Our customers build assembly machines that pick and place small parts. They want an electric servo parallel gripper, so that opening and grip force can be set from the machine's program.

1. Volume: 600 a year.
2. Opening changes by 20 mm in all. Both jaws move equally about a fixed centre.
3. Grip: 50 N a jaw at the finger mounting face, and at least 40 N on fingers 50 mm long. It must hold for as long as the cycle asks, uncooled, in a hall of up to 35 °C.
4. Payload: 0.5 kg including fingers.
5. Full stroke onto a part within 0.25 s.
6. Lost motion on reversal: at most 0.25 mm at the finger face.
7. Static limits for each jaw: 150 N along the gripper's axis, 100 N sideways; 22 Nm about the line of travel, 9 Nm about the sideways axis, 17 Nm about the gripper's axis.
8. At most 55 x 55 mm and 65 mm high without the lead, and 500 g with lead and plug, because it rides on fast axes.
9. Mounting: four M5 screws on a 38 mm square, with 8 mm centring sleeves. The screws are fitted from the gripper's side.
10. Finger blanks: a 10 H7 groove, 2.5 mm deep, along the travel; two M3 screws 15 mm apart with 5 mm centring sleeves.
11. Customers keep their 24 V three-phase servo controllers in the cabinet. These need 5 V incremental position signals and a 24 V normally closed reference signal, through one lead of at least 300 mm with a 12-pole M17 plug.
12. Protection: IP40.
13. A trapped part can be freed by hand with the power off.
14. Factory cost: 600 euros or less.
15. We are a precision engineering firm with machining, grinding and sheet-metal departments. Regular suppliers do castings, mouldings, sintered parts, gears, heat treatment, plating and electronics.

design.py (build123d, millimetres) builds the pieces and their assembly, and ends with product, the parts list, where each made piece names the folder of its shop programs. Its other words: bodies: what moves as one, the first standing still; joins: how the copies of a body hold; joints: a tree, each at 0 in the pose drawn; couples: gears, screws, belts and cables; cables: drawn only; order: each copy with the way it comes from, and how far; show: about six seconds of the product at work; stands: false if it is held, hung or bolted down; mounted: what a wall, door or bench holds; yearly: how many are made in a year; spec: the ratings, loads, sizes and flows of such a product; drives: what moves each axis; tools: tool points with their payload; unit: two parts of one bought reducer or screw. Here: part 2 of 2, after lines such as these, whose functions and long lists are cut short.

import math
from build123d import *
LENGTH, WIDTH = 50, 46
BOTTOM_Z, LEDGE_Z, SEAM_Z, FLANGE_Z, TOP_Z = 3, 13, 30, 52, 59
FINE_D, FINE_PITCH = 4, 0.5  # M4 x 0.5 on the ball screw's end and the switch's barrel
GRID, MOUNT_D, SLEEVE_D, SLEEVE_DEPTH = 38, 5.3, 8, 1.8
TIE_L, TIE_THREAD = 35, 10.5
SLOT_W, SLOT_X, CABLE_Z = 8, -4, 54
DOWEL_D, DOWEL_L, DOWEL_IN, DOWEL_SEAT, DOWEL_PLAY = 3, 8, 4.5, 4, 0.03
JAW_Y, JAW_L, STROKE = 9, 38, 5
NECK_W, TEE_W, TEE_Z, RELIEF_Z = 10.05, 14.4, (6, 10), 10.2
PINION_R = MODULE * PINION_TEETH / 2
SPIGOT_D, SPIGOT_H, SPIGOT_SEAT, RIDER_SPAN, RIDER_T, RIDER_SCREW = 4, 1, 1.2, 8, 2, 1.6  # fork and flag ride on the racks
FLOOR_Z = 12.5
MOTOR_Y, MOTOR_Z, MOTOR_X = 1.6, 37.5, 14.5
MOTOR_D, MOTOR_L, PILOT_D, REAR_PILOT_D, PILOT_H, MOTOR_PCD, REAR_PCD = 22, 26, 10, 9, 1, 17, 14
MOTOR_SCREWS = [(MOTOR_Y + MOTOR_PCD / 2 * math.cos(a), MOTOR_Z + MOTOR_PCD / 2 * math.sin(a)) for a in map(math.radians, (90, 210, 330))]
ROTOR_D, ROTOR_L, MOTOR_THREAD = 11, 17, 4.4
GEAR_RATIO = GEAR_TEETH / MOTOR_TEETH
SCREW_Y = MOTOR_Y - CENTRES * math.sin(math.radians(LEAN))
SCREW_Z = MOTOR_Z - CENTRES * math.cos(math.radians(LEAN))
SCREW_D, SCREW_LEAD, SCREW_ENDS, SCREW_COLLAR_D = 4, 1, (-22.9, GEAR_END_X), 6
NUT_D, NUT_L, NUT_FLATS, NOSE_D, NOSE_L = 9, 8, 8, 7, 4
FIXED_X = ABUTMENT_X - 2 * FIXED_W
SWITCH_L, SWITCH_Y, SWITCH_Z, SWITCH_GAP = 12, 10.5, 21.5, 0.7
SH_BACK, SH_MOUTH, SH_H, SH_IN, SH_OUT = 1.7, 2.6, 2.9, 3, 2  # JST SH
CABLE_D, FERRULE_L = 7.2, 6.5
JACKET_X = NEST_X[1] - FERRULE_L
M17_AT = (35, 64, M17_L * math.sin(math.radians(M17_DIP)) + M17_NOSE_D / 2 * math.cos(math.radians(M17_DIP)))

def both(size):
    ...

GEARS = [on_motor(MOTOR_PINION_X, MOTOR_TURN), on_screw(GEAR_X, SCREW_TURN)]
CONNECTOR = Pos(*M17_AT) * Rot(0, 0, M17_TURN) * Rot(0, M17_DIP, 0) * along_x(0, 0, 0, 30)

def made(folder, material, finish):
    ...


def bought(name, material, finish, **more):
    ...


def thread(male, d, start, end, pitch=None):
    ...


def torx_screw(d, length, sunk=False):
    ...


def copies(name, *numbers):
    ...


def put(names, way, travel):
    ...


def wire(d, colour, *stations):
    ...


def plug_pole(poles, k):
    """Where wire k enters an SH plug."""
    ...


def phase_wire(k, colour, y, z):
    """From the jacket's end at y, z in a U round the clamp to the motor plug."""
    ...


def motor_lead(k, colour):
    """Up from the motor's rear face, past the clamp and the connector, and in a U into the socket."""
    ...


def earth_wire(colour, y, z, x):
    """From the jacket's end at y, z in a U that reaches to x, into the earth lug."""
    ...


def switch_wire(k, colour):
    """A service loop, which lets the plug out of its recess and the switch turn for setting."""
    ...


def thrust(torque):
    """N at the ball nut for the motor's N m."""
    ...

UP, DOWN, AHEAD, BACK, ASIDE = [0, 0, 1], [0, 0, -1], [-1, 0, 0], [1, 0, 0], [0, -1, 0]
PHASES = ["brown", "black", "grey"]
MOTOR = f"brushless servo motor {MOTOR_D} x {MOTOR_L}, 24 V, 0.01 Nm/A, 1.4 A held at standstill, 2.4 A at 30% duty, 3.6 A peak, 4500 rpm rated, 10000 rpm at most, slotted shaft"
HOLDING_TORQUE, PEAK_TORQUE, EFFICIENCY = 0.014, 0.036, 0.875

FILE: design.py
BALL_SCREW = "miniature ball screw 4 x 1 with collar and M7 x 0.75 nose nut, static rating 790 N"
FIXED_BEARING = "angular contact ball bearing 719/4, 4 x 11 x 4, 30 degrees, matched for pairing, width 0/-0.04, static thrust rating 1000 N"
FLOATING_BEARING = "ball bearing MR63ZZ 3 x 6 x 2.5"
M17 = "M17 round cable connector, 12 poles"
FLOOR_CABLE = CABLE_D / 2
MM_PER_DEGREE = math.radians(PINION_R)
JAW_FORCE = 50

product = {
    "name": "Electric servo parallel gripper",
    "yearly": 600,
    "pieces": {
        "Guide housing": made("guide_housing", "aluminium 7075-T6", "#1c1c1e anodised aluminium"),
        "Drive housing": made("drive_housing", "aluminium 6061-T6", "#1c1c1e anodised aluminium"),
        "Flange": made("flange", "aluminium 6061-T6", "#1c1c1e anodised aluminium"),
        "Front cover": made("front_cover", "aluminium 5052-H32", "#d8102e anodised aluminium"),
        "Rear cover": made("rear_cover", "aluminium 5052-H32", "#d8102e anodised aluminium"),
        "Jaw": made("jaw", "case-hardening steel 16MnCr5", "steel"),
        "Rack": made("rack", "case-hardening steel 16MnCr5", "steel"),
        "Nut carrier": made("nut_carrier", "steel C45", "blackened steel"),
        "Nut fork": made("nut_fork", "alloy steel 42CrMo4", "blackened steel"),
        "Switch flag": made("switch_flag", "steel C45", "blackened steel"),
        "Pinion": made("pinion", "case-hardening steel 16MnCr5", "steel"),
        "Pinion bush": made("pinion_bush", "phosphor bronze", "bronze"),
        "Pinion axle": made("pinion_axle", "bearing steel 100Cr6", "steel"),
        "Spur gear": made("spur_gear", "case-hardening steel 16MnCr5", "steel"),
        "Motor pinion": made("motor_pinion", "case-hardening steel 16MnCr5", "steel"),
        "Bearing retainer": made("bearing_retainer", "alloy steel 42CrMo4", "blackened steel"),
        "Cable clamp": made("cable_clamp", "aluminium 7075-T6", "aluminium"),
        "Magnet holder": made("magnet_holder", "brass C360", "brass"),
        "Encoder spacer": made("encoder_spacer", "acetal (POM)", "white plastic"),
        "Encoder board": made("encoder_board", "FR4", "green plastic"),
        "Motor case": bought(MOTOR, "steel", "stainless steel", grams=42, threads=[
            *[thread(False, 2, (y - MOTOR_Y, z - MOTOR_Z, 0), (y - MOTOR_Y, z - MOTOR_Z, -MOTOR_THREAD)) for y, z in MOTOR_SCREWS],
            *[thread(False, 2, (x, 0, -MOTOR_L), (x, 0, MOTOR_THREAD - MOTOR_L)) for x in both(REAR_PCD)]]),
        "Motor rotor": bought(MOTOR, "steel", "steel", grams=14),
        "Ball screw": bought(BALL_SCREW, "steel", "steel", grams=4.2, threads=[thread(True, FINE_D, (0, 0, SCREW_ENDS[0]), (0, 0, FIXED_X + 0.8), FINE_PITCH)]),
        "Ball nut": bought(BALL_SCREW, "steel", "steel", grams=3.8, threads=[thread(True, NOSE_D, (0, 0, 0), (0, 0, NOSE_L))]),
        "Fixed bearing inner ring": bought(FIXED_BEARING, "steel", "steel", grams=0.5),
        "Fixed bearing outer ring": bought(FIXED_BEARING, "steel", "steel", grams=1.2),
        "Floating bearing inner ring": bought(FLOATING_BEARING, "steel", "steel", grams=0.1),
        "Floating bearing outer ring": bought(FLOATING_BEARING, "steel", "steel", grams=0.2),
        "Encoder magnet": bought("disc magnet 6 x 2.5, N42SH, magnetised across", "neodymium", "nickel", grams=0.5),
        "Reference switch": bought("inductive proximity switch M4 x 0.5, 12 long, 1 mm range, 24 V, PNP, normally closed", "stainless steel", "stainless steel", grams=0.9,
                                   threads=[thread(True, FINE_D, (0, 0, 0), (0, 0, -SWITCH_L), FINE_PITCH)]),
        "Signal socket": bought("socket JST SM08B-SRSS-TB, 8 poles, 1 A", "PA6", "ivory plastic", grams=0.2),
        "Signal plug": bought("plug JST SHR-08V-S-B, 8 poles, 1 A", "PA6", "white plastic", grams=0.1),
        "Switch socket": bought("socket JST SM03B-SRSS-TB, 3 poles, 1 A", "PA6", "ivory plastic", grams=0.1),
        "Switch plug": bought("plug JST SHR-03V-S-B, 3 poles, 1 A", "PA6", "white plastic", grams=0.1),
        "Motor socket": bought("keyed in-line crimp socket, 3 poles, 2 mm pitch, 4 A", "PA6", "ivory plastic", grams=0.2),
        "Motor plug": bought("keyed crimp plug, 3 poles, 2 mm pitch, 4 A", "PA6", "white plastic", grams=0.2),
        "Earth lug": bought("ring terminal M2, 0.5 to 1 mm2", "copper", "tin", grams=0.2),
        "Shield ferrule": bought("shield crimp ferrule 8 x 6.5", "copper", "tin", grams=0.5),
        "Connector shell": bought(M17, "zinc", "nickel", grams=48),
        "Connector insert": bought(M17, "PBT-GF30", "black plastic", grams=9),
        "Flange screw": {"bought": f"ISO4762 M3x{TIE_L}", "finish": "zinc steel"},
        "Jaw screw": {"bought": "ISO4762 M3x10"},
        "Motor screw": {"bought": "ISO4762 M2x6"},
        "Gear set screw": {"bought": "ISO4026 M2x3"},
        "Service plug": {"bought": "ISO4026 M4x4", "finish": "zinc steel"},
        "Lock nut": {"bought": "ISO4035 M4x0.5"},
        "Dowel": {"bought": f"ISO2338 {DOWEL_D}x{DOWEL_L}"},
        "Cover screw": torx_screw(2, 6, sunk=True),
        "Rack screw": torx_screw(RIDER_SCREW, 5, sunk=True),
        "Clamp screw": torx_screw(2, 8),
        "Board screw": torx_screw(2, 12),
        "Retainer screw": torx_screw(2, 6, sunk=True),
        "Earth screw": torx_screw(2, 4),
    },
    "bodies": {
        "frame": ["Guide housing-1"],
        "first jaw": ["Jaw-1", "Rack-1", "Jaw screw-1", "Nut fork-1", "Nut carrier-1", "Ball nut-1", *copies("Rack screw", 1, 2)],
        "second jaw": ["Jaw-2", "Rack-2", "Jaw screw-2", "Switch flag-1", *copies("Rack screw", 3, 4)],
        "pinion": ["Pinion-1", "Pinion bush-1"],
        "screw": ["Ball screw-1", *copies("Fixed bearing inner ring", 1, 2), "Floating bearing inner ring-1", "Lock nut-1", "Spur gear-1", "Gear set screw-2"],
        "rotor": ["Motor rotor-1", "Motor pinion-1", "Gear set screw-1", "Magnet holder-1", "Encoder magnet-1"],
    },
    "joins": [
        *[[dowel, "Guide housing-1", "press"] for dowel in copies("Dowel", 1, 2)],
        *[[dowel, "Drive housing-1", "press"] for dowel in copies("Dowel", 3, 4)],
        ["Pinion axle-1", "Guide housing-1", "press"],
        ["Pinion bush-1", "Pinion-1", "press"],
        ["Magnet holder-1", "Motor rotor-1", "glue"],
        ["Encoder magnet-1", "Magnet holder-1", "glue"],
        ["Motor socket-1", "Drive housing-1", "glue"],  # a bead of silicone
        ["Signal socket-1", "Encoder board-1", "solder"],
        ["Switch socket-1", "Encoder board-1", "solder"],
        ["Signal plug-1", "Signal socket-1", "press"],
        ["Switch plug-1", "Switch socket-1", "press"],
        ["Motor plug-1", "Motor socket-1", "press"],
    ],
    # The jaws' ranges are the controller's; the racks' feet meet their windows' ends 0.5 further on.
    "joints": [
        {"name": "grip", "type": "slide", "on": "frame", "moves": "first jaw", "at": [0, -JAW_Y, TEE_Z[0]], "axis": BACK, "range": [-STROKE, STROKE]},
        {"name": "second jaw", "type": "slide", "on": "frame", "moves": "second jaw", "at": [0, JAW_Y, TEE_Z[0]], "axis": AHEAD, "range": [-STROKE, STROKE]},
        {"name": "pinion", "type": "hinge", "on": "frame", "moves": "pinion", "at": [0, 0, FLOOR_Z], "axis": UP},
        {"name": "screw", "type": "hinge", "on": "frame", "moves": "screw", "at": [0, SCREW_Y, SCREW_Z], "axis": BACK},
        {"name": "rotor", "type": "hinge", "on": "frame", "moves": "rotor", "at": [0, MOTOR_Y, MOTOR_Z], "axis": BACK},
    ],
    "couples": [
        {"follows": "screw", "drive": "grip", "ratio": -360 / SCREW_LEAD, "between": ["Ball screw-1", "Ball nut-1"], "unit": True},
        {"follows": "rotor", "drive": "screw", "ratio": -GEAR_RATIO, "between": ["Motor pinion-1", "Spur gear-1"]},
        {"follows": "pinion", "drive": "grip", "ratio": 1 / MM_PER_DEGREE, "between": ["Pinion-1", "Rack-1"]},
        {"follows": "second jaw", "drive": "pinion", "ratio": MM_PER_DEGREE, "between": ["Rack-2", "Pinion-1"]},
    ],
    # The nut pushes for both jaws: 154 N at the 1.4 A that the motor holds for good, and 396 N at peak current.
    # With greased slots 1.4 A gives each jaw 55 N, or 44 N on fingers of 50; the controller limits the grip to 50 N, which costs about 3.5 W.
    # The jaws run free at 75 mm/s (9000 rpm), and the controller brakes them to 20 mm/s before they meet a part or the switch,
    # which keeps the shock under the peak thrust.
    "drives": [{"joint": "grip", "by": ["Motor case-1", "Motor rotor-1"], "rated": thrust(HOLDING_TORQUE), "peak": thrust(PEAK_TORQUE), "speed": 75, "brake": False}],
    "tools": [{"on": "Jaw-1", "at": [0, -JAW_Y, 0], "payload_kg": 0.5}],
    # All rails come from the cabinet's servo controller through the M17 connector and the one shielded cable.
    #   Phases, 24 V link, 2.4 A, 3.6 A peak: pins 10 to 12, three 0.25 mm2 wires, motor plug, socket on the motor's leads. A stop cuts them in the cabinet.
    #   5 V, 20 mA: pins 2 and 1, signal plug, encoder board; tracks B, A and Z go back on pins 3, 4 and 6 to the encoder input.
    #   24 V, 10 mA: pins 8 and 7, signal plug, across the board, switch plug, reference switch; its output goes back on pin 9.
    #   Earth: pin 5 and the shield's drain wire share the ring lug on the drive housing. The joint faces are left bare round the
    #   four flange screws, which bonds flange and guide housing; the shield's ferrule is clamped in the flange's bare bed.
    "cables": [
        {"d": CABLE_D, "finish": "black rubber", "through": [["frame", at, way] for at, way in [
            ([JACKET_X, 0, CABLE_Z], BACK), ([LENGTH / 2, 0, CABLE_Z], BACK), ([47, 5.5, 41], [0.4, 0.4, -0.8]), ([66, 25, 20], [0.6, 0.7, -0.35]),
            ([62, 62.5, 8], [-0.8, 0.6, -0.25]), ([37, 64, FLOOR_CABLE], [-0.85, -0.5, 0]), ([25, 45, FLOOR_CABLE], [0, -1, 0]), ([39, 23, FLOOR_CABLE], [0.9, -0.4, 0]),
            ([60, 25, FLOOR_CABLE], [0.85, 0.55, 0]), ([74, 58, 8], [-0.3, 0.9, 0.3]), ([56, 73, 19], [-0.95, 0.05, 0.35]),
            (list(M17_AT), list(Plane(CONNECTOR).z_dir))]]},
        *[phase_wire(k, PHASES[k], y, CABLE_Z + z) for k, (y, z) in enumerate([(-2.7, -1), (-2.7, 0.3), (-2.1, 1.5)])],
        *[motor_lead(k, colour) for k, colour in enumerate(PHASES)],
        *[wire(0.7, colour, ((JACKET_X, 0.5 * k - 0.9, CABLE_Z + 0.9 * (k % 2)), AHEAD), (plug_pole(8, k), DOWN))
          for k, colour in enumerate(["red", "black", "violet", "yellow", "green", "white", "brown", "blue"])],
        earth_wire("green", 1.4, CABLE_Z - 2.3, JACKET_X - 5),
        earth_wire("silver", 3, CABLE_Z - 1.4, JACKET_X - 3.8),  # the drain wire, crimped on the shield under the ferrule
        *[switch_wire(k, colour) for k, colour in enumerate(["blue", "brown", "black"])],
    ],
    # All screws, the service plug, the screw's lock nut and the ball nut take medium thread locker; slots, teeth, fork and screw are greased.
    # The lead comes made up with connector, ferrule, lug and plugs, which are listed here one by one
    "order": [
        {"put": ["Guide housing-1"]},
        put(copies("Dowel", 1, 2), UP, 10),
        put(copies("Jaw", 1, 2), AHEAD, LENGTH),
        put(copies("Rack", 1, 2), UP, 25),
        put(copies("Jaw screw", 1, 2), DOWN, 16),
        {"group": "idler", "steps": [{"put": ["Pinion-1"]}, put(["Pinion bush-1"], DOWN, 6)]},
        put(["@idler"], UP, 20),
        put(["Pinion axle-1"], UP, 26),
        put(["Nut fork-1", "Switch flag-1"], UP, 18),
        put(copies("Rack screw", 1, 2, 3, 4), UP, 20),
        put(["Floating bearing inner ring-1", "Floating bearing outer ring-1"], BACK, 15),
        # Carrier and gear wait in fork and sump; the screw is fed through both, and an open spanner tightens the nut from above.
        put(["Nut carrier-1", "Spur gear-1"], UP, 22),
        put(["Ball screw-1", "Ball nut-1"], AHEAD, LENGTH),
        *[put([f"Fixed bearing inner ring-{k}", f"Fixed bearing outer ring-{k}"], AHEAD, 15) for k in (1, 2)],
        put(["Gear set screw-2"], list(Plane(GEARS[1]).x_dir), 10),
        put(["Lock nut-1"], AHEAD, 8),
        put(["Bearing retainer-1"], AHEAD, 8),
        put(copies("Retainer screw", 1, 2), AHEAD, 12),  # in turn, to 0.2 Nm
        # The switch is screwed in to 0.2 short of the flag at its stop, and locked by a slotted socket. It is reset or changed with only the front cover off.
        {"group": "switch", "steps": [{"put": ["Reference switch-1"]}, put(["Lock nut-2"], BACK, 12)]},
        put(["@switch"], AHEAD, 22),
        {"group": "board", "steps": [{"put": ["Encoder board-1"]}, put(["Signal socket-1", "Switch socket-1"], AHEAD, 6)]},
        {"group": "motor", "steps": [
            {"put": ["Motor case-1", "Motor rotor-1"]},
            put(["Magnet holder-1"], AHEAD, 6),
            put(["Encoder magnet-1"], AHEAD, 6),
            put(["Encoder spacer-1"], AHEAD, 10),
            put(["@board"], AHEAD, 6),
            put(copies("Board screw", 1, 2), AHEAD, 16)]},  # 0.1 Nm
        {"group": "drive", "steps": [
            {"put": ["Drive housing-1"]},
            put(copies("Dowel", 3, 4), UP, 10),
            put(["@motor"], AHEAD, LENGTH),  # with heat-conducting paste on its can
            put(copies("Motor screw", 1, 2, 3), BACK, 20)]},
        put(["@drive"], UP, 12),
        put(["Motor pinion-1"], BACK, 12),
        put(["Gear set screw-1"], ASIDE, 26),
        put(["Service plug-1"], ASIDE, 15),
        {"put": ["Switch plug-1"], "path": [[0, 0, -SH_IN - 0.3], [-10, 0, 0]]},
        # The lead is plugged in and earthed from above while it is still loose. The flange goes on last, and no wire hangs on it.
        put(["Cable clamp-1"], UP, 10),
        put(["Signal plug-1"], UP, 12),
        {"group": "phases", "steps": [{"put": ["Motor socket-1"]}, put(["Motor plug-1"], AHEAD, 8)]},
        put(["@phases"], UP, 8),
        put(["Earth lug-1"], UP, 8),
        put(["Earth screw-1"], UP, 10),
        put(["Shield ferrule-1"], UP, 10),
        put(["Flange-1"], UP, 12),
        put(copies("Flange screw", 1, 2, 3, 4), UP, 42),
        put(copies("Clamp screw", 1, 2), UP, 14),  # 0.1 Nm
        put(["Front cover-1"], AHEAD, 8),
        put(copies("Cover screw", 1, 2, 3, 4), AHEAD, 10),
        put(["Rear cover-1"], BACK, 8),
        put(copies("Cover screw", 5, 6, 7, 8), BACK, 10),
        put(["Connector shell-1", "Connector insert-1"], [0, 1, 0], 30),
    ],
    "show": [
        {"move": {"grip": -STROKE}, "seconds": 1},
        {"move": {"grip": STROKE}, "seconds": 1.5},
        {"move": {"grip": STROKE - 2}, "seconds": 0.5},
        {"move": {"grip": STROKE}, "seconds": 0.5},
        {"move": {"grip": -STROKE}, "seconds": 1.5},
        {"move": {"grip": 0}, "seconds": 1},
    ],
    "stands": False,
    "mounted": ["Flange-1"],
    "spec": {
        "grams": 420,
        "size": [None, None, TOP_Z],
        "volts": 24,
        "ip": 40,
        "mates": [["Flange-1", f"holes {GRID}"], ["Jaw-1", "M3"], ["Jaw-2", "M3"]],
        "work": [{"drive": "grip", "by": "motor", "out": "second jaw", "travel": 2 * STROKE, "newtons": JAW_FORCE, "rated": thrust(HOLDING_TORQUE)}],
        "loads": [
            {"joint": "grip", "newtons": thrust(PEAK_TORQUE)},
            {"on": "Jaw-1", "newtons": 150, "way": DOWN, "at": [0, -JAW_Y, 0]},
            {"on": "Jaw-2", "newtons": 100, "way": [0, 1, 0], "at": [0, JAW_Y, 0]},
            # A jaw's static limits of 22, 9 and 17 Nm, each as a force on a lever
            {"on": "Jaw-2", "newtons": 100, "way": [0, 1, 0], "at": [0, JAW_Y, TEE_Z[0] - 220]},
            {"on": "Jaw-1", "newtons": 150, "way": DOWN, "at": [60, -JAW_Y, 0]},
            {"on": "Jaw-1", "newtons": 100, "way": [0, 1, 0], "at": [170, -JAW_Y, TEE_Z[0]]},
        ],
    },
}
